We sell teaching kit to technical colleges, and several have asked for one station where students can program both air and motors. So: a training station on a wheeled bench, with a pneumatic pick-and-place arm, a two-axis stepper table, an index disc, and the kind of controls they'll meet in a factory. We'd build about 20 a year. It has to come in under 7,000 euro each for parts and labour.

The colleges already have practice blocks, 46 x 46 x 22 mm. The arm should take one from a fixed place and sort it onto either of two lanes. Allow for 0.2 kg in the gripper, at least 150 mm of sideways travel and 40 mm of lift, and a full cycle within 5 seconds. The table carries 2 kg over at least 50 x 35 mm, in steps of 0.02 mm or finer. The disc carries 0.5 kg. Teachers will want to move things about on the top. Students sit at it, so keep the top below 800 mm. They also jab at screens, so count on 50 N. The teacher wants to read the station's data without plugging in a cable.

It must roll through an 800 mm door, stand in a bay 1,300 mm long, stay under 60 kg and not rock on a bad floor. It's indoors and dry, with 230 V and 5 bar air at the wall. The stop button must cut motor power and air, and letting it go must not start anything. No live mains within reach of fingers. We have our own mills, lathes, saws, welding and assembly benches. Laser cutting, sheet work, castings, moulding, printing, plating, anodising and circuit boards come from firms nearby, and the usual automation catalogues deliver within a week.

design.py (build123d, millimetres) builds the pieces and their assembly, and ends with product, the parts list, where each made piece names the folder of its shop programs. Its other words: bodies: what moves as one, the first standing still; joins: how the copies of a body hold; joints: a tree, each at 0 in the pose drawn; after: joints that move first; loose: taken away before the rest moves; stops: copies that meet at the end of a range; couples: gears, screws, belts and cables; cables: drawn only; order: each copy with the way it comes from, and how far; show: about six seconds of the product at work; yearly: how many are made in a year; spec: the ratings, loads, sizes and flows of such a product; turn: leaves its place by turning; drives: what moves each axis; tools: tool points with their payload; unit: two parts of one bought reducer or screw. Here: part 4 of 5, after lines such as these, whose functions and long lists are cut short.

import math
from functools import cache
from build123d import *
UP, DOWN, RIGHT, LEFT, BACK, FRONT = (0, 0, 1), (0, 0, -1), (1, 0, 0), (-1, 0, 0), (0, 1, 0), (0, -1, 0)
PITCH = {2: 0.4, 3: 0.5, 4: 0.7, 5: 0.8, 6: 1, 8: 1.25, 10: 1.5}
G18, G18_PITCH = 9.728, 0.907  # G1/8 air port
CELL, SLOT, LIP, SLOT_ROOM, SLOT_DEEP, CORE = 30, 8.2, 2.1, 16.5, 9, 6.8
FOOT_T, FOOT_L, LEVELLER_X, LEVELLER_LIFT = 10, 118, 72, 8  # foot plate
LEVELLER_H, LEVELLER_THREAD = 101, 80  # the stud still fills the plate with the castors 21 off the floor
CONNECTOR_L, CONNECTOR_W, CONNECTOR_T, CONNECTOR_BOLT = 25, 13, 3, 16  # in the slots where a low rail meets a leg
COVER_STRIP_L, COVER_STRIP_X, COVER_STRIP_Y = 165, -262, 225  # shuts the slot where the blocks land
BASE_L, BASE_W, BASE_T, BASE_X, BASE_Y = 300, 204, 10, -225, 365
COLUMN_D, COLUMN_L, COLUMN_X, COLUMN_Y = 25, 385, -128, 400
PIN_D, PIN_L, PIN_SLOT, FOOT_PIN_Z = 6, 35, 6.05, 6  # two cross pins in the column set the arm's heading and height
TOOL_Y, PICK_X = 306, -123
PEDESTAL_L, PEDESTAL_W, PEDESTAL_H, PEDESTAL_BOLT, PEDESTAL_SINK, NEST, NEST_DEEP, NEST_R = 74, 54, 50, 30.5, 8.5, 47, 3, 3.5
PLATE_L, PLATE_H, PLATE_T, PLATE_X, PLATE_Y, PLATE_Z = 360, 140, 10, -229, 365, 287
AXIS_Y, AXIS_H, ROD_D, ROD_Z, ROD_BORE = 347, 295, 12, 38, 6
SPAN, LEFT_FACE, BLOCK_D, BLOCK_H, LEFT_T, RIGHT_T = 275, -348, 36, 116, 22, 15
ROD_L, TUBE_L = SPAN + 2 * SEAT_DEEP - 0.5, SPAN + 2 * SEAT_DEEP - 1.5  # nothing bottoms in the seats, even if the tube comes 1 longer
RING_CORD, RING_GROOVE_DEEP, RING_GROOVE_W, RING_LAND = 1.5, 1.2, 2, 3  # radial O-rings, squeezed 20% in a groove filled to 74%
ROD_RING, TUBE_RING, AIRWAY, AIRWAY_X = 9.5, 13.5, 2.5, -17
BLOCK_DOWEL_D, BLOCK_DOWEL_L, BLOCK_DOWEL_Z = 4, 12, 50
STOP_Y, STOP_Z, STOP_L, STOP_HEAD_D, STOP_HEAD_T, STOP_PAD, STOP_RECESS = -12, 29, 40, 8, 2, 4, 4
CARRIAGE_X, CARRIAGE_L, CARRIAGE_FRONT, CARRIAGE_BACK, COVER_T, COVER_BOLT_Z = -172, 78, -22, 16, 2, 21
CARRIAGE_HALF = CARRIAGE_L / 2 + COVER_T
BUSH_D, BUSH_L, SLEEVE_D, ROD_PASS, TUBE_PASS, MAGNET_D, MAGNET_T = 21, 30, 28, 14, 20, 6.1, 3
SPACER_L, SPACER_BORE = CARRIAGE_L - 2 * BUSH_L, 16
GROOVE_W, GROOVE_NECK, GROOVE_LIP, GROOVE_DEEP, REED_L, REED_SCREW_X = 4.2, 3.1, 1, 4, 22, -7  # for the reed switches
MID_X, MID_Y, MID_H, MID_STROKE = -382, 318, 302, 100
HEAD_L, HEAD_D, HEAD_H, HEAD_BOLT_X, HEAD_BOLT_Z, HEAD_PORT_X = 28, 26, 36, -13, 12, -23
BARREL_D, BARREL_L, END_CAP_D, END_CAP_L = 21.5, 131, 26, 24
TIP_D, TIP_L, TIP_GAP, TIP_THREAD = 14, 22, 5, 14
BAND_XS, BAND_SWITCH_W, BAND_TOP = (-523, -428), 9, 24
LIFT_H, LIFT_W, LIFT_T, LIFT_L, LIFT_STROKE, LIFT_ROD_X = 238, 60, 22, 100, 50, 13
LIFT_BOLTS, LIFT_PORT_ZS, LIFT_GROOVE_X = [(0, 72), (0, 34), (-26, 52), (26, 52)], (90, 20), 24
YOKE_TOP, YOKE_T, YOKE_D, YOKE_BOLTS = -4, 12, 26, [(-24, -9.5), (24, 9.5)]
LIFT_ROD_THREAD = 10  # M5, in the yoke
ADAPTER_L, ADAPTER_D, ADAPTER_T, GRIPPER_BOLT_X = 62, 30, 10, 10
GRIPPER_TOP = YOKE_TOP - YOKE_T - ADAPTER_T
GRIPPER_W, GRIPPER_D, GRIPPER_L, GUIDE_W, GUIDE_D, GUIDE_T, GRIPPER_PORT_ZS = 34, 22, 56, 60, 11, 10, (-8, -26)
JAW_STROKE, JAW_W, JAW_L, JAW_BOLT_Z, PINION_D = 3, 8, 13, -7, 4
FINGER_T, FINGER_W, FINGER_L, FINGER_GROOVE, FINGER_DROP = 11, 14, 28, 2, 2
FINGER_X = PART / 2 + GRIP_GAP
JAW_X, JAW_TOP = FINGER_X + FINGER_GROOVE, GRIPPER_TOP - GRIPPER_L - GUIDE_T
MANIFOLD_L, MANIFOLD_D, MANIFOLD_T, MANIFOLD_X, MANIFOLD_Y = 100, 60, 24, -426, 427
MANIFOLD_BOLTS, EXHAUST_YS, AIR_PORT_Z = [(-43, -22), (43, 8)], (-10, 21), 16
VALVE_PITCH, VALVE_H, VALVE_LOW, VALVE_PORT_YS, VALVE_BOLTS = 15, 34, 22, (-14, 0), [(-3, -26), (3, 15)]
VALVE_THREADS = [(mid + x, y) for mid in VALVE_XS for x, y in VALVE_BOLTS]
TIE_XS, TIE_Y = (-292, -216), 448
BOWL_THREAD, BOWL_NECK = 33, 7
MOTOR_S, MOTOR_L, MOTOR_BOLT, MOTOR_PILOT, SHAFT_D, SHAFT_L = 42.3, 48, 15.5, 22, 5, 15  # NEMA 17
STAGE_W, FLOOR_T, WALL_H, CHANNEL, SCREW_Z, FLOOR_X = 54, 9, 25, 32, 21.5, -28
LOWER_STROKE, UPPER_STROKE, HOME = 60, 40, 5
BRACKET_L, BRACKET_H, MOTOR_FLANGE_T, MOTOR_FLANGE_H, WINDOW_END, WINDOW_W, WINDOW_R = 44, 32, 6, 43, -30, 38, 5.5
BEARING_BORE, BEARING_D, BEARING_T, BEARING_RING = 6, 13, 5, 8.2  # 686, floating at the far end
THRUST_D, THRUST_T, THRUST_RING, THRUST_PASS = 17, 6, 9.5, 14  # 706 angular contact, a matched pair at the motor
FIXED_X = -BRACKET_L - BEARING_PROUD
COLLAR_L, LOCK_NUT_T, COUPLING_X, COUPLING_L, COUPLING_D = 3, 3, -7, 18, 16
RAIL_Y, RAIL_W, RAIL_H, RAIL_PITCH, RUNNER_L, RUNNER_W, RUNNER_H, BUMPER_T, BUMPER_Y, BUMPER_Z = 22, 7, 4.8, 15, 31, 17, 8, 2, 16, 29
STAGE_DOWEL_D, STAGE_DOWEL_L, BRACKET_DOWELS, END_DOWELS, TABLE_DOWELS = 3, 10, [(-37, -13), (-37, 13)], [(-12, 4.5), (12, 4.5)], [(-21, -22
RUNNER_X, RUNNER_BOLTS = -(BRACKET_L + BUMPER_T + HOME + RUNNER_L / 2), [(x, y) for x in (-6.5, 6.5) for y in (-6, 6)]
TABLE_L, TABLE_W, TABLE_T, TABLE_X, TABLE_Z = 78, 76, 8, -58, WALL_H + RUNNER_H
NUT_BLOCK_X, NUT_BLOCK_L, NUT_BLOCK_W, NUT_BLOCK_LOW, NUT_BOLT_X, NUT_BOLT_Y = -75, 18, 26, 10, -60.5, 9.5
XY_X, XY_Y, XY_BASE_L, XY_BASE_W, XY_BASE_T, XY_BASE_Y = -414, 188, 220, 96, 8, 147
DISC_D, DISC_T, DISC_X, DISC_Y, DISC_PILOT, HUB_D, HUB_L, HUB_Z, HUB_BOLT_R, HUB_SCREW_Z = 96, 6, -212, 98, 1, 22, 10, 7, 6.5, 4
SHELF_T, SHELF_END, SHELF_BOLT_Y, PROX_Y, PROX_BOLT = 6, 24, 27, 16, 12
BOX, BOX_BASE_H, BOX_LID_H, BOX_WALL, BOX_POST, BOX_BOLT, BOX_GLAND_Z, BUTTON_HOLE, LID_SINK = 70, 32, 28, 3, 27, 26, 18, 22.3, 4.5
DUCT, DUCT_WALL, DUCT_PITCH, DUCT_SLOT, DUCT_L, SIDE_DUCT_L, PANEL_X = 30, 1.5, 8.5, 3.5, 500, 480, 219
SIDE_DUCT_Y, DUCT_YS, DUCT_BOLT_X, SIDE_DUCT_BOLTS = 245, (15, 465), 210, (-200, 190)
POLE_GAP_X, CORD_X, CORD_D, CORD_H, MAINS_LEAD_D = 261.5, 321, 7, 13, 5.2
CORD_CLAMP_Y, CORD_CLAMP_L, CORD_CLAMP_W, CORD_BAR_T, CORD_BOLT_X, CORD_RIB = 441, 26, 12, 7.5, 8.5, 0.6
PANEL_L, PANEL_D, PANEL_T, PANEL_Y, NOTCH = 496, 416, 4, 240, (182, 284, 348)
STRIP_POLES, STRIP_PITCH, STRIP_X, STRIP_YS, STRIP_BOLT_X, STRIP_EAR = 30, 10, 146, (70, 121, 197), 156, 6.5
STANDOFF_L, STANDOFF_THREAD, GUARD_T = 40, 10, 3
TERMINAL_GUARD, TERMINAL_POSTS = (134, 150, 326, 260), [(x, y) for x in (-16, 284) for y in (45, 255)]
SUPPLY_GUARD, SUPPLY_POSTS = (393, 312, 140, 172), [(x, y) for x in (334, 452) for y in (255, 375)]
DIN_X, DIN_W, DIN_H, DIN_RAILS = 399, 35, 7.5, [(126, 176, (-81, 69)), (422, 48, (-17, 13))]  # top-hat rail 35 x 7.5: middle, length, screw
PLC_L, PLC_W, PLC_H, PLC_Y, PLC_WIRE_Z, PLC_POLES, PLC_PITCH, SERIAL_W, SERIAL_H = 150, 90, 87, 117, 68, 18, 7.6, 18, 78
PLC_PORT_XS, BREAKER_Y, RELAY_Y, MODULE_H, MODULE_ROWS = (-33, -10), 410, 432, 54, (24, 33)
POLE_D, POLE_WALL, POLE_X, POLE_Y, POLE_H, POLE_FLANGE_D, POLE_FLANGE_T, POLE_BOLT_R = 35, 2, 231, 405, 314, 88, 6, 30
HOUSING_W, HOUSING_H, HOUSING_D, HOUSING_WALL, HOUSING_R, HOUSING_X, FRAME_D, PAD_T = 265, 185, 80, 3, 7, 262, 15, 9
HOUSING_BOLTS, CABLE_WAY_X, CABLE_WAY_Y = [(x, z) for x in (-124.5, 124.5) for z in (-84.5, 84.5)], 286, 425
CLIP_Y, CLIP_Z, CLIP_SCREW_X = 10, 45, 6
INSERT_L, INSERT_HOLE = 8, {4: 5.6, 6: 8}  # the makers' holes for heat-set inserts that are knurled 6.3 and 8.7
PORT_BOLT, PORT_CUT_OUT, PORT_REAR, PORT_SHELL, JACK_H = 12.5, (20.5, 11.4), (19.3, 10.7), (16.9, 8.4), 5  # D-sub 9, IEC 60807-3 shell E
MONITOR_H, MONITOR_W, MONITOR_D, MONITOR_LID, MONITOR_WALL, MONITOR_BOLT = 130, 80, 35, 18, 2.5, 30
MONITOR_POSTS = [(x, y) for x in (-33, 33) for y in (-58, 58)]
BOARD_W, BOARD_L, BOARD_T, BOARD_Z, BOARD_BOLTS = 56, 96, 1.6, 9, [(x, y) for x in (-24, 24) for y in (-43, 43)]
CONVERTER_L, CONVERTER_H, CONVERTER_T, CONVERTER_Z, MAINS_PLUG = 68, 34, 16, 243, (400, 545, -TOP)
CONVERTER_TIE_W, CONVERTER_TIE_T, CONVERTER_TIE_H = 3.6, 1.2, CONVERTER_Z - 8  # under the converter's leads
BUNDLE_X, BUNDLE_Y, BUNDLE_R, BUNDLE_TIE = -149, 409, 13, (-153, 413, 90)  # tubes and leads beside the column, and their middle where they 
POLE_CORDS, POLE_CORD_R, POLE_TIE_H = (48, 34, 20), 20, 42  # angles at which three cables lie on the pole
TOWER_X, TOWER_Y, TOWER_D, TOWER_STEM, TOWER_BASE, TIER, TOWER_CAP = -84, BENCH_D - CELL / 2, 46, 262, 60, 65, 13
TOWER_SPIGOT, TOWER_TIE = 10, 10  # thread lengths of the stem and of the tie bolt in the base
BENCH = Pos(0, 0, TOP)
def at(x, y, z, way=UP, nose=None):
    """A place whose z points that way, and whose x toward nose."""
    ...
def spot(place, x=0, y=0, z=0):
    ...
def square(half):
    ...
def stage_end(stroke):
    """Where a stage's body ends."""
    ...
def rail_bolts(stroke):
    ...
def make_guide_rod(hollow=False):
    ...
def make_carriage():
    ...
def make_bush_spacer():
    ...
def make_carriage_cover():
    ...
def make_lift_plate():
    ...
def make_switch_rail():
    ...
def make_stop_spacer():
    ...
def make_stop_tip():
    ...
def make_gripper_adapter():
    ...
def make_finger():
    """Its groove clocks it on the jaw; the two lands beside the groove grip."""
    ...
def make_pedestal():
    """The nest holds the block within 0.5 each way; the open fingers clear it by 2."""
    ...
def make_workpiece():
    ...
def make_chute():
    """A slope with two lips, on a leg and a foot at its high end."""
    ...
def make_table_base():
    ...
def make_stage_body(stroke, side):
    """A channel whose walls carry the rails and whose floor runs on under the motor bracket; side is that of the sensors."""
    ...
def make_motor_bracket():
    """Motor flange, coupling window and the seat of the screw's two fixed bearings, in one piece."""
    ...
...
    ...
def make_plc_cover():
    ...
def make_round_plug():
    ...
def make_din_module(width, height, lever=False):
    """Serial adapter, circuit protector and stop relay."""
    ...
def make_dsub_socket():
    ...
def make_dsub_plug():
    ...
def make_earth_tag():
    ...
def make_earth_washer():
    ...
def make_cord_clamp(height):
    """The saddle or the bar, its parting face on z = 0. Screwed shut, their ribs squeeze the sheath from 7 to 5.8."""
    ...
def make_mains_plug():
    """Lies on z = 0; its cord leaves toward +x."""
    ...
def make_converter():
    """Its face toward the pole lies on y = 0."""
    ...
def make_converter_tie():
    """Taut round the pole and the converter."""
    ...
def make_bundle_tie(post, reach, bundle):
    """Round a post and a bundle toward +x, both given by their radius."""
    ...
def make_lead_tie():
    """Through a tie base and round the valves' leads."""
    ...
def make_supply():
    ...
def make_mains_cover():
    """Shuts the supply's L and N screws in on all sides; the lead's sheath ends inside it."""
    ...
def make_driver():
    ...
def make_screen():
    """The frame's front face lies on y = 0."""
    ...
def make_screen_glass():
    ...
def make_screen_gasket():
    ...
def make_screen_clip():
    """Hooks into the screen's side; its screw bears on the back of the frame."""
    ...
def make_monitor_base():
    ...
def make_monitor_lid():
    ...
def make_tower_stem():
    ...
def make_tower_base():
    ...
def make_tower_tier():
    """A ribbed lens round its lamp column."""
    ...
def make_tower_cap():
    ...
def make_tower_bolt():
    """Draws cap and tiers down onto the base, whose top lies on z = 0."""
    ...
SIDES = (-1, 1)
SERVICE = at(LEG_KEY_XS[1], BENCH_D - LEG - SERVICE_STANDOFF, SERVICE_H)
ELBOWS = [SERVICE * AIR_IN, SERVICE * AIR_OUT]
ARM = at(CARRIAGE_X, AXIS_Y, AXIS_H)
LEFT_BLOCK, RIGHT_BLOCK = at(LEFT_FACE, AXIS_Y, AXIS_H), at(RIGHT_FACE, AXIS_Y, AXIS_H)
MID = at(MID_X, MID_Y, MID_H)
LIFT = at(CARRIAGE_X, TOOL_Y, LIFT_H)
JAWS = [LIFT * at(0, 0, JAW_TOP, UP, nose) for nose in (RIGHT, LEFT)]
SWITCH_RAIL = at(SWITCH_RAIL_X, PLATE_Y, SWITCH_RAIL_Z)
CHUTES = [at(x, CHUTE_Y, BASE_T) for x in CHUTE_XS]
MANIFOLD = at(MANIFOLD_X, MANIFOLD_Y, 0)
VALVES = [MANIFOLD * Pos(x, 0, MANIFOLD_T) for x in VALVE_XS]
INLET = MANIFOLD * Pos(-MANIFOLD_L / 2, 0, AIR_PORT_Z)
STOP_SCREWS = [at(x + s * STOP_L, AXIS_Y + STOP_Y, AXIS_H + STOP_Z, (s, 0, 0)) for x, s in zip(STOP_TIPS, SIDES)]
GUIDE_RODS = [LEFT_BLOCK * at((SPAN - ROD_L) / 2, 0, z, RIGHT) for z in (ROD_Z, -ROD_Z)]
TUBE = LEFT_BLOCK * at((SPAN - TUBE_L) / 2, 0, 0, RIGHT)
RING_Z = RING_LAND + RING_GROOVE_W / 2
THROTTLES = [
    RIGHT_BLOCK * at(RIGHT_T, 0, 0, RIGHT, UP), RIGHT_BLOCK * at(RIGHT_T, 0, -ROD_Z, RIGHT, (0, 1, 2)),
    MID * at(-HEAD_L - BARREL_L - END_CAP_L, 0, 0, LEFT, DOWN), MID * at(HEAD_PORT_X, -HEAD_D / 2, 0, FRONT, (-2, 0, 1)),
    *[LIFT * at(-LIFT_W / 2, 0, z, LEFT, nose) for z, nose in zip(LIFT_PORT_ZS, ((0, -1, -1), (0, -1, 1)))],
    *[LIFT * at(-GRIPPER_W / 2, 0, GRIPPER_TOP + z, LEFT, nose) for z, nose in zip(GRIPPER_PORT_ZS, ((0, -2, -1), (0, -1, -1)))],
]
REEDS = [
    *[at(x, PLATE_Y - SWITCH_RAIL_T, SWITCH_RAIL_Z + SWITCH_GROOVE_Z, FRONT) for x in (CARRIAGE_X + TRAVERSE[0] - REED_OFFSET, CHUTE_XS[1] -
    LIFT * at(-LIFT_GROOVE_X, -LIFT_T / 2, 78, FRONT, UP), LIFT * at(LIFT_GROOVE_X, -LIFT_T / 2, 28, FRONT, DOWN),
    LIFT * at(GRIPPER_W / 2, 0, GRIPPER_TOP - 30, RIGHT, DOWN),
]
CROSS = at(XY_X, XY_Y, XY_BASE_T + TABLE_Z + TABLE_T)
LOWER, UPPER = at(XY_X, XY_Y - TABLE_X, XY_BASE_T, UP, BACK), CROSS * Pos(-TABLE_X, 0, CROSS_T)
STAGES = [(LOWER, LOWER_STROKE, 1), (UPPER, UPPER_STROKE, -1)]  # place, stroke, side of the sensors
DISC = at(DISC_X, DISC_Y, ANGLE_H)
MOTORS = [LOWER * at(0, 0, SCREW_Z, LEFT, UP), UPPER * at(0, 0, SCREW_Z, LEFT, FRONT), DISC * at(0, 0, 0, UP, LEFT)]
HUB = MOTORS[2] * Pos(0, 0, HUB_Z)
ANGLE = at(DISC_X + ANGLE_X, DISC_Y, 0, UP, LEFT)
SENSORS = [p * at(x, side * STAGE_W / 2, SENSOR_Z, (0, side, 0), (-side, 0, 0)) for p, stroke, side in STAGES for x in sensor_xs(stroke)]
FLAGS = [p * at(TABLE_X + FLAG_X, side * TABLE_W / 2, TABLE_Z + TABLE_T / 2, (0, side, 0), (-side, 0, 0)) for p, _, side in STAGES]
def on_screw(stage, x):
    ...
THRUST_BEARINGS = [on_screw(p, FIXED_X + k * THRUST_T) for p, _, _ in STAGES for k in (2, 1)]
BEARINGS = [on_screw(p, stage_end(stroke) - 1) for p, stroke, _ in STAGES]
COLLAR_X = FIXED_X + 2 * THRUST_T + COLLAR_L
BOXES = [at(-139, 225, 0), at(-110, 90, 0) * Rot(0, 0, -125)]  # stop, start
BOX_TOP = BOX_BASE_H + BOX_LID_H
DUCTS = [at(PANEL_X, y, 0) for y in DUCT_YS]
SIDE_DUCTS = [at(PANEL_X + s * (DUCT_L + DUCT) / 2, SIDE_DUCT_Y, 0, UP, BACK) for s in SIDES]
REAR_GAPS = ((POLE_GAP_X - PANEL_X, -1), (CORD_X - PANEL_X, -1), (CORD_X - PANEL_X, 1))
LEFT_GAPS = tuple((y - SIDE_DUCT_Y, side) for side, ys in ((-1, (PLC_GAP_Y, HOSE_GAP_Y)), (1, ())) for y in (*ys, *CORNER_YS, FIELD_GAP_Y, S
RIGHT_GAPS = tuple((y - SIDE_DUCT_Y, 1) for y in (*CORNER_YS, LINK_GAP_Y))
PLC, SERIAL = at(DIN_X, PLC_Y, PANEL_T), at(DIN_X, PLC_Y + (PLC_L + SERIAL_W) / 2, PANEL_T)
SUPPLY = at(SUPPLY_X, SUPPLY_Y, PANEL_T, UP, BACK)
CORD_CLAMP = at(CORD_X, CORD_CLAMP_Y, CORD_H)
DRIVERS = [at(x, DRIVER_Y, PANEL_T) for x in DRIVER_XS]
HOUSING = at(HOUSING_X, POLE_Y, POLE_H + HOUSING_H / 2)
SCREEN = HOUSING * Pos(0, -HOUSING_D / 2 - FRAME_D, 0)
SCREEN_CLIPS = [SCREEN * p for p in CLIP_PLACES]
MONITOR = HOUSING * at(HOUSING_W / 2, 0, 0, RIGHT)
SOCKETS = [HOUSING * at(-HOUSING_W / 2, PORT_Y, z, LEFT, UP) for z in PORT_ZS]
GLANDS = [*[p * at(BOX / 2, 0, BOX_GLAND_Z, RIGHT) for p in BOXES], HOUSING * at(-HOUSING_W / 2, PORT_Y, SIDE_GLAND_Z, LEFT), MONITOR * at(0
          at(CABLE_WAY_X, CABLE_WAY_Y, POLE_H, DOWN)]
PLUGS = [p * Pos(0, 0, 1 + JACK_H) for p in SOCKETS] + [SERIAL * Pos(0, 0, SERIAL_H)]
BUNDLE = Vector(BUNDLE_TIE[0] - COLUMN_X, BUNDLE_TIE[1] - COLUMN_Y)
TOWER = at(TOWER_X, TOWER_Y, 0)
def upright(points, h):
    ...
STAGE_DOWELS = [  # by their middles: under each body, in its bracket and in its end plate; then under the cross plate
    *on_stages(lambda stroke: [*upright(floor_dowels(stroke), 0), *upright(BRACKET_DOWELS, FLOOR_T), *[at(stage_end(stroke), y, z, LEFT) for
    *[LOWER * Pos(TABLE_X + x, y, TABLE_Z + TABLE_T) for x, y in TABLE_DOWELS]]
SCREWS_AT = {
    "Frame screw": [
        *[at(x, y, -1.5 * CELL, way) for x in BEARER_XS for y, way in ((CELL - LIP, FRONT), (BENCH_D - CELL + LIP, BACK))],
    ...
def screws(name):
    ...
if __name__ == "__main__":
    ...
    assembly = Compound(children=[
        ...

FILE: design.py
        BENCH * GUIDE_RODS[1] * make_guide_rod(True),  # Hollow guide rod-1
        BENCH * TUBE * make_traverse_tube(),  # Traverse tube-1
        BENCH * ARM * at(0, 0, 0, RIGHT) * make_traverse_piston(),  # Traverse piston-1

        BENCH * ARM * at(0, 0, 0, RIGHT) * make_magnet_sleeve(),  # Magnet sleeve-1
        *[BENCH * GUIDE_RODS[1] * Pos(0, 0, z) * make_o_ring(ROD_RING) for z in (RING_Z, ROD_L - RING_Z)],  # O-ring
        *[BENCH * TUBE * Pos(0, 0, z) * make_o_ring(TUBE_RING) for z in (RING_Z, TUBE_L - RING_Z)],  # Tube O-ring
        *[BENCH * p * at(s * t, STOP_Y, STOP_Z, (s, 0, 0)) * make_nut(6, 10, 3) for p, s, t in zip((LEFT_BLOCK, RIGHT_BLOCK), SIDES, (LEFT_T, RIGHT_T))],  # Stop nut
        BENCH * ARM * make_carriage(),  # Carriage-1
        *[BENCH * ARM * at(s * CARRIAGE_L / 2, 0, z * ROD_Z, (-s, 0, 0)) * make_ring(BUSH_D, ROD_D, BUSH_L) for s in SIDES for z in SIDES],  # Ball bush
        *[BENCH * ARM * at(-SPACER_L / 2, 0, z * ROD_Z, RIGHT) * make_bush_spacer() for z in SIDES],  # Bush spacer
        *[BENCH * ARM * at(x, 0, 0, RIGHT) * make_carriage_cover() for x in (-CARRIAGE_HALF, CARRIAGE_L / 2)],  # Carriage cover
        BENCH * ARM * Pos(0, CARRIAGE_BACK - 5, -BLOCK_H / 2) * make_ring(6, 0, MAGNET_T),  # Switch magnet-1
        BENCH * ARM * Pos(0, CARRIAGE_FRONT, 0) * make_lift_plate(),  # Lift plate-1
        BENCH * SWITCH_RAIL * make_switch_rail(),  # Switch rail-1
        *[BENCH * p * make_reed_switch() for p in REEDS],  # Reed switch
        BENCH * at(MID_X + HEAD_BOLT_X, PLATE_Y, MID_H, FRONT) * make_stop_spacer(),  # Stop spacer-1
        BENCH * MID * make_middle_stop_body(),  # Stop cylinder-1
        BENCH * MID * make_middle_stop_rod(),  # Stop cylinder rod-1
        BENCH * MID * at(TIP_GAP, 0, 0, LEFT) * make_stop_tip(),  # Stop tip-1
        *[BENCH * at(x, MID_Y, MID_H) * make_band_switch() for x in BAND_XS],  # Band switch
        *[BENCH * at(x, MID_Y, MID_H) * make_switch_band() for x in BAND_XS],  # Switch band
        BENCH * LIFT * make_lift_body(),  # Lift cylinder-1
        *[BENCH * LIFT * Pos(s * LIFT_ROD_X, 0, 0) * make_lift_rod() for s in SIDES],  # Lift rod
        BENCH * LIFT * make_lift_yoke(),  # Lift yoke-1
        BENCH * LIFT * Pos(0, 0, GRIPPER_TOP) * make_gripper_adapter(),  # Gripper adapter-1
        BENCH * LIFT * Pos(0, 0, GRIPPER_TOP) * make_gripper_body(),  # Gripper-1
        BENCH * JAWS[0] * make_gripper_jaw(),  # Right jaw-1
        BENCH * JAWS[1] * make_gripper_jaw(),  # Left jaw-1
        BENCH * JAWS[0] * make_gripper_pinion(),  # Gripper pinion-1
        *[BENCH * p * Pos(FINGER_X, 0, -FINGER_DROP) * make_finger() for p in JAWS],  # Finger
        *[BENCH * p * make_throttle_body() for p in THROTTLES],  # Throttle
        *[BENCH * p * make_throttle_needle() for p in THROTTLES],  # Throttle needle
        BENCH * at(PICK_X, TOOL_Y, BASE_T) * make_pedestal(),  # Pedestal-1
        BENCH * at(PICK_X, TOOL_Y, BASE_T + PEDESTAL_H - NEST_DEEP) * make_workpiece(),  # Workpiece-1
        *[BENCH * p * make_chute() for p in CHUTES],  # Chute
        *[BENCH * at(x, TIE_Y, BASE_T) * make_tie_base() for x in TIE_XS],  # Tie base
        BENCH * MANIFOLD * make_manifold(),  # Manifold-1
        *[BENCH * p * make_valve() for p in VALVES],  # Valve
        *[BENCH * p * make_valve_coil() for p in VALVES],  # Valve coil
        *[BENCH * VALVES[4] * Pos(0, y, VALVE_H + 4) * make_port_plug() for y in VALVE_PORT_YS],  # Port plug
        *[BENCH * MANIFOLD * at(MANIFOLD_L / 2, y, AIR_PORT_Z, RIGHT) * make_silencer() for y in EXHAUST_YS],  # Silencer
        BENCH * SERVICE * AIR_VENT * make_silencer(),  # Silencer-3
        BENCH * INLET * make_pressure_switch(),  # Pressure switch-1
        BENCH * SERVICE * make_service_bracket(),  # Service unit bracket-1
        BENCH * SERVICE * make_regulator(),  # Air regulator-1
        BENCH * SERVICE * make_filter_bowl(),  # Filter bowl-1
        BENCH * SERVICE * make_dump_valve(),  # Dump valve-1
        *[BENCH * p * make_air_elbow() for p in ELBOWS],  # Air elbow
        BENCH * at(XY_X, XY_BASE_Y, 0) * make_table_base(),  # Table base-1
        BENCH * LOWER * make_stage_body(LOWER_STROKE, 1),  # Lower stage body-1
        BENCH * UPPER * make_stage_body(UPPER_STROKE, -1),  # Upper stage body-1
        *[BENCH * LOWER * Pos(0, s * RAIL_Y, WALL_H) * make_guide_rail(LOWER_STROKE) for s in SIDES],  # Lower rail
        *[BENCH * UPPER * Pos(0, s * RAIL_Y, WALL_H) * make_guide_rail(UPPER_STROKE) for s in SIDES],  # Upper rail
        *[BENCH * LOWER * Pos(RUNNER_X, s * RAIL_Y, WALL_H) * make_runner() for s in SIDES],  # Lower runner
        *[BENCH * UPPER * Pos(RUNNER_X, s * RAIL_Y, WALL_H) * make_runner() for s in SIDES],  # Upper runner
        *[BENCH * p * make_motor_bracket() for p in (LOWER, UPPER)],  # Motor bracket
        *[BENCH * p * Pos(0, 0, -STAGE_DOWEL_L / 2) * make_dowel(STAGE_DOWEL_D, STAGE_DOWEL_L) for p in STAGE_DOWELS],  # Stage dowel
        *[BENCH * p * make_ring(THRUST_RING, BEARING_BORE, THRUST_T) for p in THRUST_BEARINGS],  # Thrust inner ring
        *[BENCH * p * make_ring(THRUST_D, THRUST_RING + 0.4, THRUST_T) for p in THRUST_BEARINGS],  # Thrust outer ring
        *[BENCH * p * make_ring(BEARING_RING, BEARING_BORE, BEARING_T) for p in BEARINGS],  # Bearing inner ring
        *[BENCH * p * make_ring(BEARING_D, BEARING_RING + 0.4, BEARING_T) for p in BEARINGS],  # Bearing outer ring
        *[BENCH * on_screw(p, FIXED_X) * make_bearing_retainer() for p in (LOWER, UPPER)],  # Bearing retainer
        *[BENCH * on_screw(p, COLLAR_X) * make_bearing_collar() for p in (LOWER, UPPER)],  # Bearing collar
        *[BENCH * on_screw(p, COLLAR_X + LOCK_NUT_T) * make_nut(6, 10, LOCK_NUT_T) for p in (LOWER, UPPER)],  # Lock nut
        *[BENCH * on_screw(p, COUPLING_X) * make_coupling() for p in (LOWER, UPPER)],  # Coupling
        BENCH * on_screw(LOWER, 0) * make_ball_screw(LOWER_STROKE),  # Lower ball screw-1
        BENCH * on_screw(UPPER, 0) * make_ball_screw(UPPER_STROKE),  # Upper ball screw-1
        BENCH * on_screw(LOWER, NUT_BLOCK_X) * make_ball_nut(),  # Lower ball nut-1
        BENCH * on_screw(UPPER, NUT_BLOCK_X) * make_ball_nut(),  # Upper ball nut-1
        *[BENCH * p * Pos(NUT_BLOCK_X, 0, SCREW_Z) * make_nut_block() for p in (LOWER, UPPER)],  # Nut block
        *[BENCH * p * at(stage_end(stroke), 0, 0, LEFT, FRONT) * make_end_plate() for p, stroke, _ in STAGES],  # End plate
        *[BENCH * on_screw(p, stage_end(stroke) - 1 - BEARING_T) * make_external_circlip_ring() for p, stroke, _ in STAGES],  # Circlip
        *[BENCH * p * at(x, s * BUMPER_Y, BUMPER_Z, way) * make_bumper() for p, stroke, _ in STAGES for x, way in ((-BRACKET_L, RIGHT), (stage_end(stroke), LEFT)) for s in SIDES],  # Bumper
        *[BENCH * p * Pos(TABLE_X, 0, TABLE_Z) * make_stage_table() for p in (LOWER, UPPER)],  # Stage table
        *[BENCH * p * make_flag() for p in FLAGS],  # Flag
        *[BENCH * p * make_slot_sensor() for p in SENSORS],  # Slot sensor
        BENCH * CROSS * make_cross_plate(),  # Cross plate-1
        *[BENCH * p * make_motor_cap() for p in MOTORS],  # Motor flange
        *[BENCH * p * make_motor_stator() for p in MOTORS],  # Motor stator
        *[BENCH * p * make_motor_cap(False) for p in MOTORS],  # Motor cap
        *[BENCH * p * make_motor_rotor() for p in MOTORS],  # Motor rotor
        BENCH * ANGLE * make_disc_angle(),  # Disc angle-1
        BENCH * DISC * make_motor_shelf(),  # Motor shelf-1
        BENCH * HUB * make_disc_hub(),  # Disc hub-1
        BENCH * HUB * Pos(0, 0, HUB_L - DISC_PILOT) * make_disc(),  # Disc-1
        BENCH * DISC * Pos(0, PROX_Y, SHELF_T) * make_disc_sensor(),  # Disc sensor-1
        *[BENCH * p * make_box_base() for p in BOXES],  # Button box
        *[BENCH * p * at(0, 0, BOX_TOP, DOWN) * make_box_lid() for p in BOXES],  # Button box lid
        BENCH * BOXES[0] * Pos(0, 0, BOX_TOP) * make_button_barrel(11),  # Stop barrel-1
        BENCH * BOXES[0] * Pos(0, 0, BOX_TOP) * make_mushroom(),  # Stop button-1
        BENCH * BOXES[0] * Pos(0, 0, BOX_TOP) * make_button_contacts(),  # Stop contacts-1
        BENCH * BOXES[1] * Pos(0, 0, BOX_TOP) * make_button_barrel(9),  # Start barrel-1
        BENCH * BOXES[1] * Pos(0, 0, BOX_TOP) * make_start_button(),  # Start button-1
        BENCH * BOXES[1] * Pos(0, 0, BOX_TOP) * make_button_contacts(),  # Start contacts-1
        *[BENCH * p * make_gland() for p in GLANDS],  # Gland
        *[BENCH * GLANDS[k] * at(0, 0, -HOUSING_WALL, DOWN) * make_nut(12, 17, 5) for k in (2, 4)],  # Gland nut
        BENCH * DUCTS[0] * make_duct(DUCT_L, (-DUCT_BOLT_X, DUCT_BOLT_X)),  # Front duct-1
        BENCH * DUCTS[1] * make_duct(DUCT_L, (-DUCT_BOLT_X, DUCT_BOLT_X), REAR_GAPS),  # Rear duct-1
        BENCH * SIDE_DUCTS[0] * make_duct(SIDE_DUCT_L, SIDE_DUCT_BOLTS, LEFT_GAPS),  # Left duct-1
        BENCH * SIDE_DUCTS[1] * make_duct(SIDE_DUCT_L, SIDE_DUCT_BOLTS, RIGHT_GAPS),  # Right duct-1
        *[BENCH * p * make_duct_lid(DUCT_L) for p in DUCTS],  # Duct lid
        *[BENCH * p * make_duct_lid(SIDE_DUCT_L) for p in SIDE_DUCTS],  # Side duct lid
        BENCH * at(PANEL_X, PANEL_Y, 0) * make_panel(),  # Panel-1
        *[BENCH * at(STRIP_X, y, PANEL_T) * make_strip_base() for y in STRIP_YS],  # Terminal strip
        *[BENCH * at(STRIP_X, y, PANEL_T) * make_strip_screws() for y in STRIP_YS],  # Strip terminals
        *[BENCH * at(x, y, PANEL_T) * make_standoff() for x, y in TERMINAL_POSTS + SUPPLY_POSTS],  # Standoff
        BENCH * at(*TERMINAL_GUARD[:2], PANEL_T + STANDOFF_L) * make_terminal_guard(),  # Terminal guard-1
        BENCH * at(*SUPPLY_GUARD[:2], PANEL_T + STANDOFF_L) * make_supply_guard(),  # Supply guard-1
        BENCH * at(DIN_X, DIN_RAILS[0][0], PANEL_T) * make_din_rail(*DIN_RAILS[0][1:]),  # PLC rail-1
        BENCH * at(DIN_X, DIN_RAILS[1][0], PANEL_T) * make_din_rail(*DIN_RAILS[1][1:]),  # Relay rail-1
        BENCH * PLC * make_plc(),  # PLC-1
        BENCH * PLC * make_plc_cover(),  # PLC cover-1
        BENCH * SERIAL * make_din_module(SERIAL_W, SERIAL_H),  # Serial adapter-1
        *[BENCH * PLC * Pos(x, PLC_L / 2 - 10, PLC_H - 2) * make_round_plug() for x in PLC_PORT_XS],  # Round plug
        BENCH * at(DIN_X, BREAKER_Y, PANEL_T) * make_din_module(18, MODULE_H, True),  # Circuit protector-1
        BENCH * at(DIN_X, RELAY_Y, PANEL_T) * make_din_module(22.5, MODULE_H),  # Stop relay-1
        BENCH * at(*EARTH_BOLT, PANEL_T, UP, BACK) * make_earth_tag(),  # Earth tag-1
        BENCH * at(*EARTH_BOLT, PANEL_T + 1) * make_earth_washer(),  # Toothed washer-1
        BENCH * CORD_CLAMP * make_cord_clamp(CORD_H - PANEL_T),  # Cord saddle-1
        BENCH * CORD_CLAMP * Rot(180, 0, 0) * make_cord_clamp(CORD_BAR_T),  # Cord bar-1
        BENCH * at(*MAINS_PLUG) * make_mains_plug(),  # Mains plug-1
        BENCH * SUPPLY * make_supply(),  # Power supply-1
        BENCH * SUPPLY * make_mains_cover(),  # Mains cover-1
        *[BENCH * p * make_driver() for p in DRIVERS],  # Stepper driver
        BENCH * at(POLE_X, POLE_Y, 0) * make_pole(),  # Pole-1
        *[BENCH * at(POLE_X, POLE_Y, h) * Rot(0, 0, a) * make_pole_flange() for h, a in ((0, 0), (POLE_H - POLE_FLANGE_T, 45))],  # Pole flange
        BENCH * HOUSING * make_screen_housing(),  # Screen housing-1
        BENCH * SCREEN * Pos(0, FRAME_D, 0) * make_screen_frame(),  # Screen frame-1
        *[BENCH * HOUSING * at(x, -HOUSING_D / 2, z, FRONT) * make_insert(4) for x, z in HOUSING_BOLTS],  # Insert M4
        *[BENCH * MONITOR * Pos(0, s * MONITOR_BOLT, 0) * make_insert(4) for s in SIDES],  # Insert M4
        *[BENCH * HOUSING * at(x, y, -HOUSING_H / 2, DOWN) * make_insert(6) for x, y in POLE_BOLTS],  # Insert M6
        BENCH * SCREEN * make_screen(),  # Touch screen-1
        BENCH * SCREEN * make_screen_glass(),  # Screen glass-1
        BENCH * SCREEN * make_screen_gasket(),  # Screen gasket-1
        *[BENCH * p * make_screen_clip() for p in SCREEN_CLIPS],  # Screen clip
        *[BENCH * p * make_dsub_socket() for p in SOCKETS],  # Serial socket
        *[BENCH * p * Pos(s * PORT_BOLT, 0, 1) * make_jack_screw() for p in SOCKETS for s in SIDES],  # Socket screw
        *[BENCH * p * at(s * PORT_BOLT, 0, -HOUSING_WALL, DOWN, BACK) * make_nut(3, 5.5, 2.4) for p in SOCKETS for s in SIDES],  # Socket nut
        *[BENCH * p * make_dsub_plug() for p in PLUGS],  # Serial plug
        BENCH * MONITOR * make_monitor_base(),  # Monitor box-1
        BENCH * MONITOR * at(0, 0, MONITOR_D + MONITOR_LID, DOWN) * make_monitor_lid(),  # Monitor lid-1
        BENCH * MONITOR * Pos(0, 0, BOARD_Z) * make_monitor_board(),  # Monitor board-1
        BENCH * at(POLE_X, POLE_Y + POLE_D / 2, CONVERTER_Z) * make_converter(),  # Converter-1
        BENCH * at(POLE_X, POLE_Y, CONVERTER_TIE_H) * make_converter_tie(),  # Converter tie-1
        BENCH * at(POLE_X, POLE_Y, POLE_TIE_H) * Rot(0, 0, POLE_CORDS[1]) * make_bundle_tie(POLE_D / 2, 13.5, 10),  # Pole tie-1
        BENCH * at(COLUMN_X, COLUMN_Y, BUNDLE_TIE[2], UP, tuple(BUNDLE)) * make_bundle_tie(COLUMN_D / 2, BUNDLE.length, BUNDLE_R),  # Column tie-1
        *[BENCH * at(x, TIE_Y, BASE_T) * make_lead_tie() for x in TIE_XS],  # Lead tie
        BENCH * TOWER * make_tower_stem(),  # Tower stem-1
        BENCH * TOWER * Pos(0, 0, TOWER_STEM) * make_tower_base(),  # Tower base-1
        BENCH * TOWER * Pos(0, 0, TOWER_STEM + TOWER_BASE) * make_tower_tier(),  # Green light-1
        BENCH * TOWER * Pos(0, 0, TOWER_STEM + TOWER_BASE + TIER) * make_tower_tier(),  # Amber light-1
        BENCH * TOWER * Pos(0, 0, TOWER_STEM + TOWER_BASE + 2 * TIER) * make_tower_tier(),  # Red light-1
        BENCH * TOWER * Pos(0, 0, TOWER_STEM + TOWER_BASE + 3 * TIER) * make_tower_cap(),  # Tower cap-1
        BENCH * TOWER * Pos(0, 0, TOWER_STEM + TOWER_BASE) * make_tower_bolt(),  # Tower bolt-1
        *screws("Frame screw"),  # Frame screw
        *screws("Foot plate screw"),  # Foot plate screw
        *screws("Plank screw"),  # Plank screw
        *screws("Link screw"),  # Link screw
        *screws("Base screw"),  # Base screw
        *screws("Table base screw"),  # Table base screw
        *screws("Angle screw"),  # Angle screw
        *screws("Pole screw"),  # Pole screw
        *screws("Housing screw"),  # Housing screw
        *screws("Column foot screw"),  # Column foot screw
        *screws("Column set screw"),  # Column set screw
        *screws("Clamp screw"),  # Clamp screw
        *screws("Pinch screw"),  # Pinch screw
        *screws("Block screw"),  # Block screw
        *[BENCH * p * make_stop_screw() for p in STOP_SCREWS],  # Stop screw
        *[BENCH * p * make_stop_pad() for p in STOP_SCREWS],  # Stop pad
        *screws("Air plug"),  # Air plug
        *screws("Cover screw"),  # Cover screw
        *screws("Lift plate screw"),  # Lift plate screw
        *screws("Switch rail screw"),  # Switch rail screw
        *screws("Middle stop screw"),  # Middle stop screw
        *screws("Lift screw"),  # Lift screw
        *screws("Adapter screw"),  # Adapter screw
        *screws("Finger screw"),  # Finger screw
        *screws("Pedestal screw"),  # Pedestal screw
        *screws("Chute screw"),  # Chute screw
        *screws("Manifold screw"),  # Manifold screw
        *screws("Stage screw"),  # Stage screw
        *screws("Rail screw"),  # Rail screw
        *screws("Runner screw"),  # Runner screw
        *screws("Bracket screw"),  # Bracket screw
        *screws("Motor screw"),  # Motor screw
        *screws("Retainer screw"),  # Retainer screw
        *screws("Ball nut screw"),  # Ball nut screw
        *screws("Nut block screw"),  # Nut block screw
        *screws("End plate screw"),  # End plate screw
        *screws("Flag screw"),  # Flag screw
        *screws("Sensor screw"),  # Sensor screw
        *screws("Cross plate screw"),  # Cross plate screw
        *screws("Shelf screw"),  # Shelf screw
        *screws("Disc sensor screw"),  # Disc sensor screw
        *screws("Hub set screw"),  # Hub set screw
        *screws("Disc screw"),  # Disc screw
        *screws("Box screw"),  # Box screw
        *screws("Lid screw"),  # Lid screw
        *screws("Duct screw"),  # Duct screw
        *screws("Panel screw"),  # Panel screw
        *screws("Strip screw"),  # Strip screw
        *screws("Device screw"),  # Device screw
        *screws("Foot screw"),  # Foot screw
        *screws("Guard screw"),  # Guard screw
        *screws("Screen frame screw"),  # Screen frame screw
        *screws("Monitor screw"),  # Monitor screw
        *screws("Board screw"),  # Board screw
        *screws("Monitor lid screw"),  # Monitor lid screw
        *screws("Reed screw"),  # Reed screw
        *screws("Valve screw"),  # Valve screw
        *screws("Clip screw"),  # Clip screw
        *screws("Connector screw"),  # Connector screw
        *screws("Service unit screw"),  # Service unit screw
        *screws("Cord clamp screw"),  # Cord clamp screw
    ])


def world(point):
    return [round(v, 2) for v in spot(BENCH, *point)]


def heading(place, way):
    return [round(v, 4) for v in Vector(spot(place, *way)) - Vector(spot(place))]


def copies(name, last=None, first=1):
    return [f"{name}-{k}" for k in range(first, (last or len(SCREWS_AT[name])) + 1)]


def share(name, each, k):
    """The k-th set of copies, counted from 0."""
    return copies(name, each * (k + 1), each * k + 1)


def made(name, material="aluminium 6061-T6", finish="aluminium", **more):
    return {name: {"folder": name.lower().replace(" ", "_"), "material": material, "finish": finish, **more}}


def unit(sold_as, *parts):
    """The parts of one bought unit: name, material, finish, grams and, if it has any, threads."""
    return {p[0]: {"bought": sold_as, "material": p[1], "finish": p[2], "grams": p[3], **({"threads": p[4]} if len(p) > 4 else {})} for p in parts}


def thin(sold_as, name, material, finish, grams):
    return {name: {"bought": sold_as, "material": material, "finish": finish, "grams": grams, "flexible": True}}


def thread(male, d, place, depth, pitch=None):
    return {"male": male, "d": d, "pitch": pitch or PITCH[d], "from": list(spot(place)), "to": list(spot(place, z=-depth))}


def holes(d, places, depth, pitch=None):
    return [thread(False, d, p, depth, pitch) for p in places]


PROFILE, BLACK, STAINLESS = "aluminium 6063-T6", "black anodised", "stainless steel 304"
DUCT_NAMES = ("Front", "Rear", "Left", "Right")
PIECES = {}

for entry in [
    *[made(n, PROFILE) for n in ("Long rail", "Bearer", "Plank", "Front leg", "Rear leg", "Side rail", "Cross rail", "Switch rail", "Disc angle")],
    made("Foot plate", threads=holes(8, [at(LEVELLER_X, 0, FOOT_T)], FOOT_T)),
    made("Left block", threads=holes(6, [at(-STOP_RECESS, STOP_Y, STOP_Z, RIGHT)], LEFT_T - STOP_RECESS)), made("Right block", threads=holes(6, [at(0, STOP_Y, STOP_Z, LEFT)], RIGHT_T)),
    *[made(n) for n in ("Link plate", "Column clamp", "Back plate", "Carriage", "Lift plate", "Stop spacer",
                        "Gripper adapter", "Finger", "Table base", "Cross plate", "Motor shelf", "Disc hub", "Disc", "Bush spacer", "Nut block", "Arm base")],
    *[made(n, finish=BLACK) for n in ("Column foot", "Pedestal", "Lower stage body", "Upper stage body", "Motor bracket", "End plate", "Stage table")],
    *[made(n, STAINLESS, "stainless steel") for n in ("Carriage cover", "Chute", "Bearing retainer", "Flag")],
    *[made(n, "stainless steel 303", "stainless steel") for n in ("Column", "Stop tip", "Bearing collar")],
    *[made(n, "hardened shaft steel", "chrome") for n in ("Guide rod", "Hollow guide rod")],
    *[made(n, "acrylic", "clear") for n in ("Terminal guard", "Supply guard")],
    *[made(n, "mild steel S235", "#8d97a3 paint") for n in ("Pole", "Pole flange")],
    {"Workpiece": {"bought": "practice block 46 x 46 x 22", "material": "acetal (POM)", "finish": "white plastic", "grams": 65, "prop": True}},  # the user supplies it
    made("Panel", "aluminium 5052-H32"),
    made("Screen housing", "PA12", "#c9cbc4 paint"), made("Screen frame", "PA12", "#66727c paint"), made("Monitor board", "FR4", "green"),
    {name: {"bought": f"{standard} M{m}x{length}", "finish": "blackened steel" if standard == "ISO4762" else "zinc steel"} for name, (standard, m, length) in SCREWS.items()},
    {"Socket nut": {"bought": "ISO4032 M3"}, "Foot nut": {"bought": "ISO4035 M8"}, "Stop nut": {"bought": "ISO4035 M6"}, "Lock nut": {"bought": "ISO4035 M6x0.75"},
     "O-ring": {"bought": f"ORING {ROD_RING}x{RING_CORD}"}, "Tube O-ring": {"bought": f"ORING {TUBE_RING}x{RING_CORD}"}, "Switch magnet": {"bought": "MAGNET 6x3"}, "Gland": {"bought": "GLAND M12", "finish": "black plastic"},
     "Bearing inner ring": {"bought": "BEARING 686"}, "Bearing outer ring": {"bought": "BEARING 686"}},
    {name: {"bought": f"ISO2338 {d}x{length}"} for name, d, length in (("Column pin", PIN_D, PIN_L), ("Block dowel", BLOCK_DOWEL_D, BLOCK_DOWEL_L), ("Stage dowel", STAGE_DOWEL_D, STAGE_DOWEL_L))},
    unit("angular contact ball bearing 706, 6 x 17 x 6, in matched and preloaded pairs (DF), 1.04 kN axial", ("Thrust inner ring", "bearing steel", "ground steel", 2), ("Thrust outer ring", "bearing steel", "ground steel", 4.5)),
    *[unit(f"knurled heat-set insert M{m} x {INSERT_L}, brass, for a hole of {INSERT_HOLE[m]}", (f"Insert M{m}", "brass", "brass", grams, holes(m, [at(0, 0, 0)], INSERT_L))) for m, grams in ((4, 1), (6, 1.8))],
    unit("D-sub jack screw M3 x 8, hexagon 4.75 x 5", ("Socket screw", "brass", "nickel", 1, [thread(True, 3, at(0, 0, 0), 8), thread(False, 3, at(0, 0, JACK_H), JACK_H - 1)])),
    unit("inner corner connector for profile 30, slot 8, M6", ("Corner connector", "die-cast aluminium", "aluminium", 8, holes(6, CONNECTOR_THREADS, LIP + CONNECTOR_T))),
    unit(f"flush cover strip for slot 8, {COVER_STRIP_L} long", ("Slot cover", "pp", "dark grey plastic", 5)),
    *[unit(f"hammer nut for profile 30, slot 8, M{m}, steel", (f"Hammer nut M{m}", "mild steel", "zinc steel", 3.5, holes(m, [at(0, 0, 1.6)], 5.8))) for m in (4, 6)],
    unit("stopper bolt M6 x 34 with a bonded urethane pad 8 x 4, 90 Shore A", ("Stop screw", "steel", "zinc steel", 7, [thread(True, 6, at(0, 0, 0), STOP_L - STOP_PAD - STOP_HEAD_T)]),
         ("Stop pad", "urethane rubber", "#d9d6c8 plastic", 0.25)),
    unit(f"self-adhesive urethane stop pad 6 x {BUMPER_T}, 90 Shore A", ("Bumper", "urethane rubber", "black rubber", 0.06)),
    unit("heavy washer DIN 7349 6.4 x 17 x 3", ("Plank washer", "steel", "zinc steel", 4.6)),
    unit("gland lock nut M12 x 1.5", ("Gland nut", "pa6", "black plastic", 1, holes(12, [at(0, 0, 5)], 5, 1.5))),
    thin("shaft circlip DIN 471 6 x 0.7, groove 5.7 x 0.8", "Circlip", "spring steel", "blackened steel", 0.143),
    unit("male-female hexagon standoff M4 x 40 + 6, nylon", ("Standoff", "pa6", "white plastic", 2, [thread(True, 4, at(0, 0, 0), 6), thread(False, 4, at(0, 0, STANDOFF_L), STANDOFF_THREAD)])),
    unit("end cap for profile 30 x 90", ("Plank cap", "pa6", "black plastic", 9)), unit("end cap for profile 30 x 60", ("Rail cap", "pa6", "black plastic", 6)),
    unit("swivel castor, stem or bolt hole 50 x 18, M10 x 15, brake, 40 kg", ("Castor head", "zinc steel", "zinc steel", 37, [thread(True, 10, at(0, 0, 15), 15)]),
         ("Castor fork", "zinc steel", "blackened steel", 72), ("Castor wheel", "rubber", "black rubber", 32)),
    unit(f"levelling foot M8 x {LEVELLER_THREAD}, base 40, 200 kg", ("Levelling foot", "zinc steel", "zinc steel", 55, [thread(True, 8, at(0, 0, LEVELLER_H), LEVELLER_THREAD)])),
    unit("rodless air cylinder with magnet coupling, bore 16, stroke 180, 100 N at 5 bar, long magnet stack, holds 166 N", ("Traverse tube", STAINLESS, "chrome", 120),
         ("Traverse piston", "steel", "steel", 50), ("Magnet sleeve", "neodymium magnet", "nickel", 170)),
    unit("linear ball bush 12 x 21 x 30, standard, 410 N", ("Ball bush", "bearing steel", "ground steel", 32)),
    unit("block-mounted round air cylinder 20 x 100, magnetic piston, 157 N at 5 bar",
         ("Stop cylinder", "stainless steel 304 and aluminium", "stainless steel", 190, holes(5, [at(-HEAD_L - BARREL_L - END_CAP_L, 0, 0, LEFT), at(HEAD_PORT_X, -HEAD_D / 2, 0, FRONT)], 5)),
         ("Stop cylinder rod", "stainless steel", "chrome", 75, [thread(True, 6, at(TIP_GAP + 12, 0, 0, RIGHT), 12)])),
    unit("twin-rod air cylinder 16 x 50, magnetic pistons, 200 N out and 150 N back at 5 bar", ("Lift cylinder", "aluminium", "aluminium", 270, holes(5, [at(-LIFT_W / 2, 0, z, LEFT) for z in LIFT_PORT_ZS], 5)),
         ("Lift rod", "steel", "chrome", 42, [thread(True, 5, at(0, 0, YOKE_TOP), LIFT_ROD_THREAD)]),
         ("Lift yoke", "aluminium", BLACK, 45, holes(4, [at(x, y, YOKE_TOP) for x, y in YOKE_BOLTS], YOKE_T) + holes(5, YOKE_ROD_SEATS, YOKE_T))),
    unit("rack and pinion gripper with air cylinder, bore 16, parallel jaws, 6 mm stroke, 34 N at 5 bar, with a closing spring, 10 N a jaw without air",
         ("Gripper", "aluminium and steel", "aluminium", 125, holes(4, [at(s * GRIPPER_BOLT_X, 0, 0) for s in SIDES], 8) + holes(5, [at(-GRIPPER_W / 2, 0, z, LEFT) for z in GRIPPER_PORT_ZS], 4.5)),
         *[(name, "stainless steel", "ground steel", 14, holes(3, [at(JAW_X, 0, JAW_BOLT_Z, RIGHT)], 9)) for name in ("Right jaw", "Left jaw")], ("Gripper pinion", "steel", "steel", 0.6)),
    unit("meter-out speed controller, elbow, M5, 4 mm tube, 10 bar", ("Throttle", "pbt", "black plastic", 3), ("Throttle needle", "brass", "nickel", 5, [thread(True, 5, at(0, 0, 0), 4)])),
    unit("reed switch for a 4 mm T-slot, 24 V 0.1 A", ("Reed switch", "pbt", "dark grey plastic", 2, holes(2, [at(REED_SCREW_X, 0, 0)], GROOVE_DEEP - 0.2))),
    unit("reed switch for a round cylinder, 24 V 0.1 A", ("Band switch", "pbt", "light grey plastic", 6)), thin("band clip for a switch on a 20 bore", "Switch band", STAINLESS, "stainless steel", 2),
    unit("valve manifold, five stations at 15 mm, G1/8", ("Manifold", "aluminium", "aluminium", 330, holes(2, upright(VALVE_THREADS, MANIFOLD_T), 4.5)
         + holes(G18, [*[at(MANIFOLD_L / 2, y, AIR_PORT_Z, RIGHT) for y in EXHAUST_YS], at(-MANIFOLD_L / 2, 0, AIR_PORT_Z, LEFT)], 7, G18_PITCH))),
    unit("5/2 solenoid valve 24 V 1 W, 4 mm push-in ports, 1.5 to 8 bar, spring return", ("Valve", "aluminium and pbt", "#ecebe2 plastic", 45), ("Valve coil", "pbt and copper", "black plastic", 20)),
    unit("blanking plug for a 4 mm push-in port", ("Port plug", "pbt", "black plastic", 1)),
    unit("sintered bronze silencer G1/8", ("Silencer", "bronze", "brass", 7, [thread(True, G18, at(0, 0, 0), 6, G18_PITCH)])),
    unit("air service unit G1/8, size 20: filter regulator with bowl, drain and gauge, 0.5 to 8 bar; soft-start 3/2 dump valve, normally closed, 24 V 2 W; wall bracket",
         ("Air regulator", "aluminium and pom", "light grey plastic", 180, holes(G18, [AIR_IN, NIPPLES[0]], 7, G18_PITCH) + holes(BOWL_THREAD, [BOWL_SEAT], BOWL_NECK + 1, 1.5)),
         ("Filter bowl", "pc", "clear", 30, [thread(True, BOWL_THREAD, BOWL_SEAT, BOWL_NECK, 1.5)]),
         ("Dump valve", "aluminium and pbt", "light grey plastic", 270, holes(G18, [AIR_OUT, AIR_VENT, NIPPLES[1]], 7, G18_PITCH)),
         ("Service unit bracket", "die-cast aluminium", "aluminium", 50, [thread(True, G18, p, 6, G18_PITCH) for p in NIPPLES])),
    unit("push-in elbow G1/8 for 6 mm tube, 10 bar", ("Air elbow", "pbt and brass", "black plastic", 11, [thread(True, G18, at(0, 0, 0), 6, G18_PITCH)])),
    unit("pressure switch 24 V 0.1 A, 1 NO, set to 4 bar, on an inlet tee G1/8 for 6 mm tube", ("Pressure switch", "pbt and zinc", "black plastic", 45, [thread(True, G18, at(6, 0, 0, RIGHT), 6, G18_PITCH)])),
    unit("self-adhesive hook-and-loop pad 36 x 16", ("Leg pad", "pa6", "black plastic", 0.6)),
    unit("self-adhesive cable tie base 25 x 25", ("Tie base", "pa6", "white plastic", 1.5)),
    unit("NEMA stepper motor 17, 42 x 48, D shaft 5 x 15, 0.55 N m, 1.7 A", ("Motor flange", "die-cast aluminium", "#2c3644 paint", 38, holes(3, upright(square(MOTOR_BOLT), 0), 4.5)),
         ("Motor stator", "laminated steel and copper", "black paint", 185), ("Motor cap", "die-cast aluminium", "#2c3644 paint", 37), ("Motor rotor", "steel and magnet", "ground steel", 100)),
    unit("flexible clamp coupling 16 x 18, bores 5 and 4, 0.7 N m", ("Coupling", "aluminium", "aluminium", 8)),
    *[unit(f"ball screw and nut 8 x 2, thread {-stage_end(stroke) + 1 - BRACKET_L} long, 1.3 kN", (f"{level} ball screw", "bearing steel", "ground steel", grams, [thread(True, 6, at(0, 0, 2 - COLLAR_X), 5.5, 0.75)]),
           (f"{level} ball nut", "bearing steel", "ground steel", 20)) for level, stroke, grams in (("Lower", LOWER_STROKE, 42), ("Upper", UPPER_STROKE, 35))],
    *[unit(f"profile rail and carriage miniature 7, long, {stroke + RUNNER_L - 1} long, 1.37 kN", (f"{level} rail", "bearing steel", "ground steel", grams),
           (f"{level} runner", "bearing steel", "ground steel", 15, holes(2, upright(RUNNER_BOLTS, RUNNER_H), 2.5))) for level, stroke, grams in (("Lower", LOWER_STROKE, 20), ("Upper", UPPER_STROKE, 15))],
    unit("slot photo sensor, 5 mm gap, 24 V PNP", ("Slot sensor", "pbt", "black plastic", 3)), unit("flat inductive proximity sensor, 2.5 mm, 24 V PNP", ("Disc sensor", "pbt", "dark grey plastic", 4)),
    unit("push button box 70 x 70 x 60, one 22 mm hole", ("Button box", "abs", "black plastic", 45, holes(3, upright(square(BOX_POST), BOX_BASE_H), 8) + holes(12, [at(BOX / 2, 0, BOX_GLAND_Z, RIGHT)], BOX_WALL, 1.5)),
         ("Button box lid", "abs", "white plastic", 40)),
    unit("emergency stop button 22 mm, 38 mm head, twist release, 2 NC, 240 V 3 A", ("Stop barrel", "pa6", "yellow plastic", 12, [thread(True, 22, at(0, 0, 0), 14, 1.5)]), ("Stop button", "pa6", "red plastic", 11),
         ("Stop contacts", "pa6", "grey plastic", 32, holes(22, [at(0, 0, -BOX_WALL)], 14 - BOX_WALL, 1.5))),
    unit("industrial push button 22 mm, momentary, flush, 2 NO, 240 V 3 A", ("Start barrel", "pa66", "chrome", 12, [thread(True, 22, at(0, 0, 0), 14, 1.5)]), ("Start button", "pc", "green plastic", 3),
         ("Start contacts", "pa66", "grey plastic", 32, holes(22, [at(0, 0, -BOX_WALL)], 14 - BOX_WALL, 1.5))),
    *[unit(f"slotted wiring duct 30 x 30, {length} long, for the {name.lower()}", (f"{name} duct", "pvc", "#aeb2b4 plastic", 65)) for name, length in zip(DUCT_NAMES, (DUCT_L, DUCT_L, SIDE_DUCT_L, SIDE_DUCT_L))],
    *[unit(f"lid for wiring duct 30, {length} long", (name, "pvc", "#aeb2b4 plastic", 32)) for name, length in (("Duct lid", DUCT_L), ("Side duct lid", SIDE_DUCT_L))],
    unit("two-screw cord clamp for a 7 mm cord, ribbed, nylon, 100 N", ("Cord saddle", "pa66", "white plastic", 2.5), ("Cord bar", "pa66", "white plastic", 2)),
    unit("earthed mains plug 250 V 10 A, moulded on its cord", ("Mains plug", "pvc", "black plastic", 35)),
    unit("in-line serial converter RS-422 to RS-485, 24 V", ("Converter", "abs", "black plastic", 25)), thin(f"cable tie {CONVERTER_TIE_W} x 300, nylon, 180 N", "Converter tie", "pa66", "black plastic", 1.4),
    *[thin("cable tie 2.5 x 200", f"{name} tie", "pa66", "black plastic", 0.5) for name in ("Pole", "Column", "Lead")],
    unit("barrier terminal strip, 30 poles, 10 mm pitch, 250 V 15 A", ("Terminal strip", "pa66", "black plastic", 70), ("Strip terminals", "brass", "nickel", 80)),
    *[unit(f"top-hat rail 35 x 7.5, {rail[1]} long", (name, "mild steel", "zinc steel", round(0.33 * rail[1]))) for name, rail in zip(("PLC rail", "Relay rail"), DIN_RAILS)],
    unit("compact PLC 24 V 25 W, 16 inputs on one common, 16 sinking transistor outputs, the first three 100 kHz", ("PLC", "pc-abs", "#e4e3d6 plastic", 640), ("PLC cover", "pc-abs", "#33363a plastic", 8)),
    unit("PLC serial adapter RS-232 and RS-485", ("Serial adapter", "pc-abs", "#e4e3d6 plastic", 80)), unit("mini-DIN plug, 8 pins, moulded on its lead", ("Round plug", "pvc", "black plastic", 8)),
    unit("circuit protector, 2 poles, 230 V 3 A, with shrouded terminals", ("Circuit protector", "pa66", "#d8dad4 plastic", 110)),
    unit("emergency stop relay 24 V, two channels, monitored manual reset, 3 NO contacts 6 A", ("Stop relay", "pa66", "#3f9a62 plastic", 150)), unit("ring terminal M4, 1.5 mm2", ("Earth tag", "copper", "tin", 1)),
    unit("toothed lock washer DIN 6797 A 4.3", ("Toothed washer", "spring steel", "zinc steel", 0.1)),
    unit("enclosed power supply 24 V 108 W, 4.5 A, 129 x 97 x 30, overload protected, with closed terminal cover", ("Power supply", "aluminium", "aluminium", 340), ("Mains cover", "pc", "clear", 4)),
    unit("two-phase microstep driver 24 V, 2.2 A a phase, pulse and direction inputs", ("Stepper driver", "aluminium and pc", "#23282f plastic", 380)),
    unit("touch screen 8 inch, 24 V 10 W, with gasket", ("Touch screen", "pc-abs", "#8f8b96 plastic", 620), ("Screen glass", "glass", "#2e2230 plastic", 60),
         ("Screen gasket", "rubber", "black rubber", 8)), unit("panel clip for a touch screen, M4", ("Screen clip", "zinc steel", "zinc steel", 8, holes(4, [at(CLIP_SCREW_X, CLIP_Y + 8, 0, BACK)], 8))),
    unit("D-sub socket, 9 pins, panel mount", ("Serial socket", "steel and pbt", "nickel", 7)), unit("D-sub plug, 9 pins, with hood", ("Serial plug", "abs", "#b9bcc2 plastic", 20)),
    unit("enclosure 130 x 80 x 53 with clear lid", ("Monitor box", "abs", "#c9ccd6 plastic", 80, holes(3, upright(MONITOR_POSTS, MONITOR_D), 8) + holes(3, upright(BOARD_BOLTS, BOARD_Z), 7)
                                                    + holes(12, [at(0, MONITOR_H / 2, BOX_GLAND_Z, BACK)], MONITOR_WALL, 1.5)), ("Monitor lid", "pc", "clear", 55)),
    unit("LED tower light 24 V 3 W, three tiers, on a stem", ("Tower stem", "steel", "chrome", 130, [thread(True, 6, at(0, 0, 0), 6), thread(True, 12, at(0, 0, TOWER_STEM + TOWER_SPIGOT), TOWER_SPIGOT, 1)]),
         ("Tower base", "abs", "#ecebe2 plastic", 45, [thread(False, 12, at(0, 0, 0, DOWN), TOWER_SPIGOT + 2, 1), thread(False, 4, at(0, 0, TOWER_BASE), TOWER_TIE + 2)]),
         ("Tower bolt", "steel", "zinc steel", 21, [thread(True, 4, at(0, 0, 0), TOWER_TIE)]),
         ("Green light", "pc", "#12854a plastic", 35), ("Amber light", "pc", "#e39a12 plastic", 35), ("Red light", "pc", "#d3271f plastic", 35), ("Tower cap", "abs", "#ecebe2 plastic", 10)),
]:
    PIECES.update(entry)
LEVELS = ("Lower", "Upper")
RAIL_SCREWS = [copies("Rail screw", 2 * len(rail_bolts(LOWER_STROKE))), copies("Rail screw", None, 2 * len(rail_bolts(LOWER_STROKE)) + 1)]


def motor(k):
    return [f"Motor {part}-{k + 1}" for part in ("flange", "stator", "cap", "rotor")]


def stage_fixed(k):
    n, level = k + 1, LEVELS[k]
    return [f"{level} stage body-1", *copies(f"{level} rail", 2), *RAIL_SCREWS[k], f"Motor bracket-{n}", f"Bearing retainer-{n}", f"End plate-{n}", *motor(k)[:3],
            *[c for name, each in (("Stage screw", 4), ("Bracket screw", 2), ("Motor screw", 4), ("Retainer screw", 2), ("End plate screw", 2), ("Thrust outer ring", 2),
                                   ("Bearing outer ring", 1), ("Stage dowel", 6), ("Bumper", 4), ("Slot sensor", 2), ("Sensor screw", 4)) for c in share(name, each, k)]]


def stage_slide(k):
    n, level = k + 1, LEVELS[k]
    return [f"Stage table-{n}", *copies(f"{level} runner", 2), f"Nut block-{n}", f"{level} ball nut-1", f"Flag-{n}",
            *[c for name, each in (("Runner screw", 8), ("Ball nut screw", 4), ("Nut block screw", 2), ("Flag screw", 2)) for c in share(name, each, k)]]


def stage_spindle(k):
    return [f"{LEVELS[k]} ball screw-1", *[f"{name}-{k + 1}" for name in ("Motor rotor", "Coupling", "Lock nut", "Bearing collar", "Circlip", "Bearing inner ring")], *share("Thrust inner ring", 2, k)]


def throttles(first, last):
    return [[f"Throttle-{k}", f"Throttle needle-{k}"] for k in range(first, last + 1)]


def put(names, way=UP, travel=60):
    return {"put": [names] if isinstance(names, str) else names, "from": list(way), "travel": travel}


def by_path(names, *moves):
    return {"put": [names] if isinstance(names, str) else names, "path": [[v * travel for v in way] for way, travel in moves]}


def built(name, way, travel, *steps):
    """A group that is put together aside, and the step that brings it in."""
    return [{"group": name, "steps": list(steps)}, put(f"@{name}", way, travel)]


def stage_order(k):
    n, level, (place, _, side) = k + 1, LEVELS[k], STAGES[k]
    far, near, out = (heading(place, way) for way in (LEFT, RIGHT, (0, side, 0)))
    rings = [list(pair) for pair in zip(share("Thrust inner ring", 2, k), share("Thrust outer ring", 2, k))]
    bumpers, dowels = share("Bumper", 4, k), share("Stage dowel", 6, k)
    return [
        put(f"{level} stage body-1"), put(share("Stage screw", 4, k)), put(copies(f"{level} rail", 2)), put(RAIL_SCREWS[k]), put(copies(f"{level} runner", 2), far, 100),
        *built(f"{level} drive", UP, 60,
               put(f"Motor bracket-{n}"), put(rings[0], far), put(rings[1], far), put(f"Bearing retainer-{n}", far), put(share("Retainer screw", 2, k), far), put(bumpers[:2], far),
               *built(f"{level} screw", far, 60, put([f"{level} ball screw-1", f"{level} ball nut-1"]), put(f"Nut block-{n}", near, 80), put(share("Ball nut screw", 4, k), far, 90)),
               put(f"Bearing collar-{n}", near), put(f"Lock nut-{n}", near), put(f"Coupling-{n}", near), put(motor(k), near), put(share("Motor screw", 4, k), far, 160), put(dowels[2:4], DOWN)),
        put(share("Bracket screw", 2, k)),
        *built(f"{level} end", far, 30, put(f"End plate-{n}"), put(dowels[4:], near), put(bumpers[2:], near)), put(share("End plate screw", 2, k), far, 30),
        put([f"Bearing inner ring-{n}", f"Bearing outer ring-{n}"], far, 30), {"put": [f"Circlip-{n}"], "in_place": "opened"},
        put(f"Stage table-{n}"), put(share("Runner screw", 8, k)), put(share("Nut block screw", 2, k)),
        put(share("Slot sensor", 2, k), out), put(share("Sensor screw", 4, k), out), put(f"Flag-{n}"), put(share("Flag screw", 2, k), out),
    ]


def box_order(k, name):
    n = k + 1
    return [put(f"Button box-{n}"), put(share("Box screw", 2, k)), put(f"Gland-{n}", heading(BOXES[k], RIGHT), 12),
            *built(f"{name} lid", UP, 70, put(f"Button box lid-{n}"), put([f"{name} barrel-1", f"{name} button-1"]), put(f"{name} contacts-1", DOWN)), put(share("Lid screw", 4, k))]
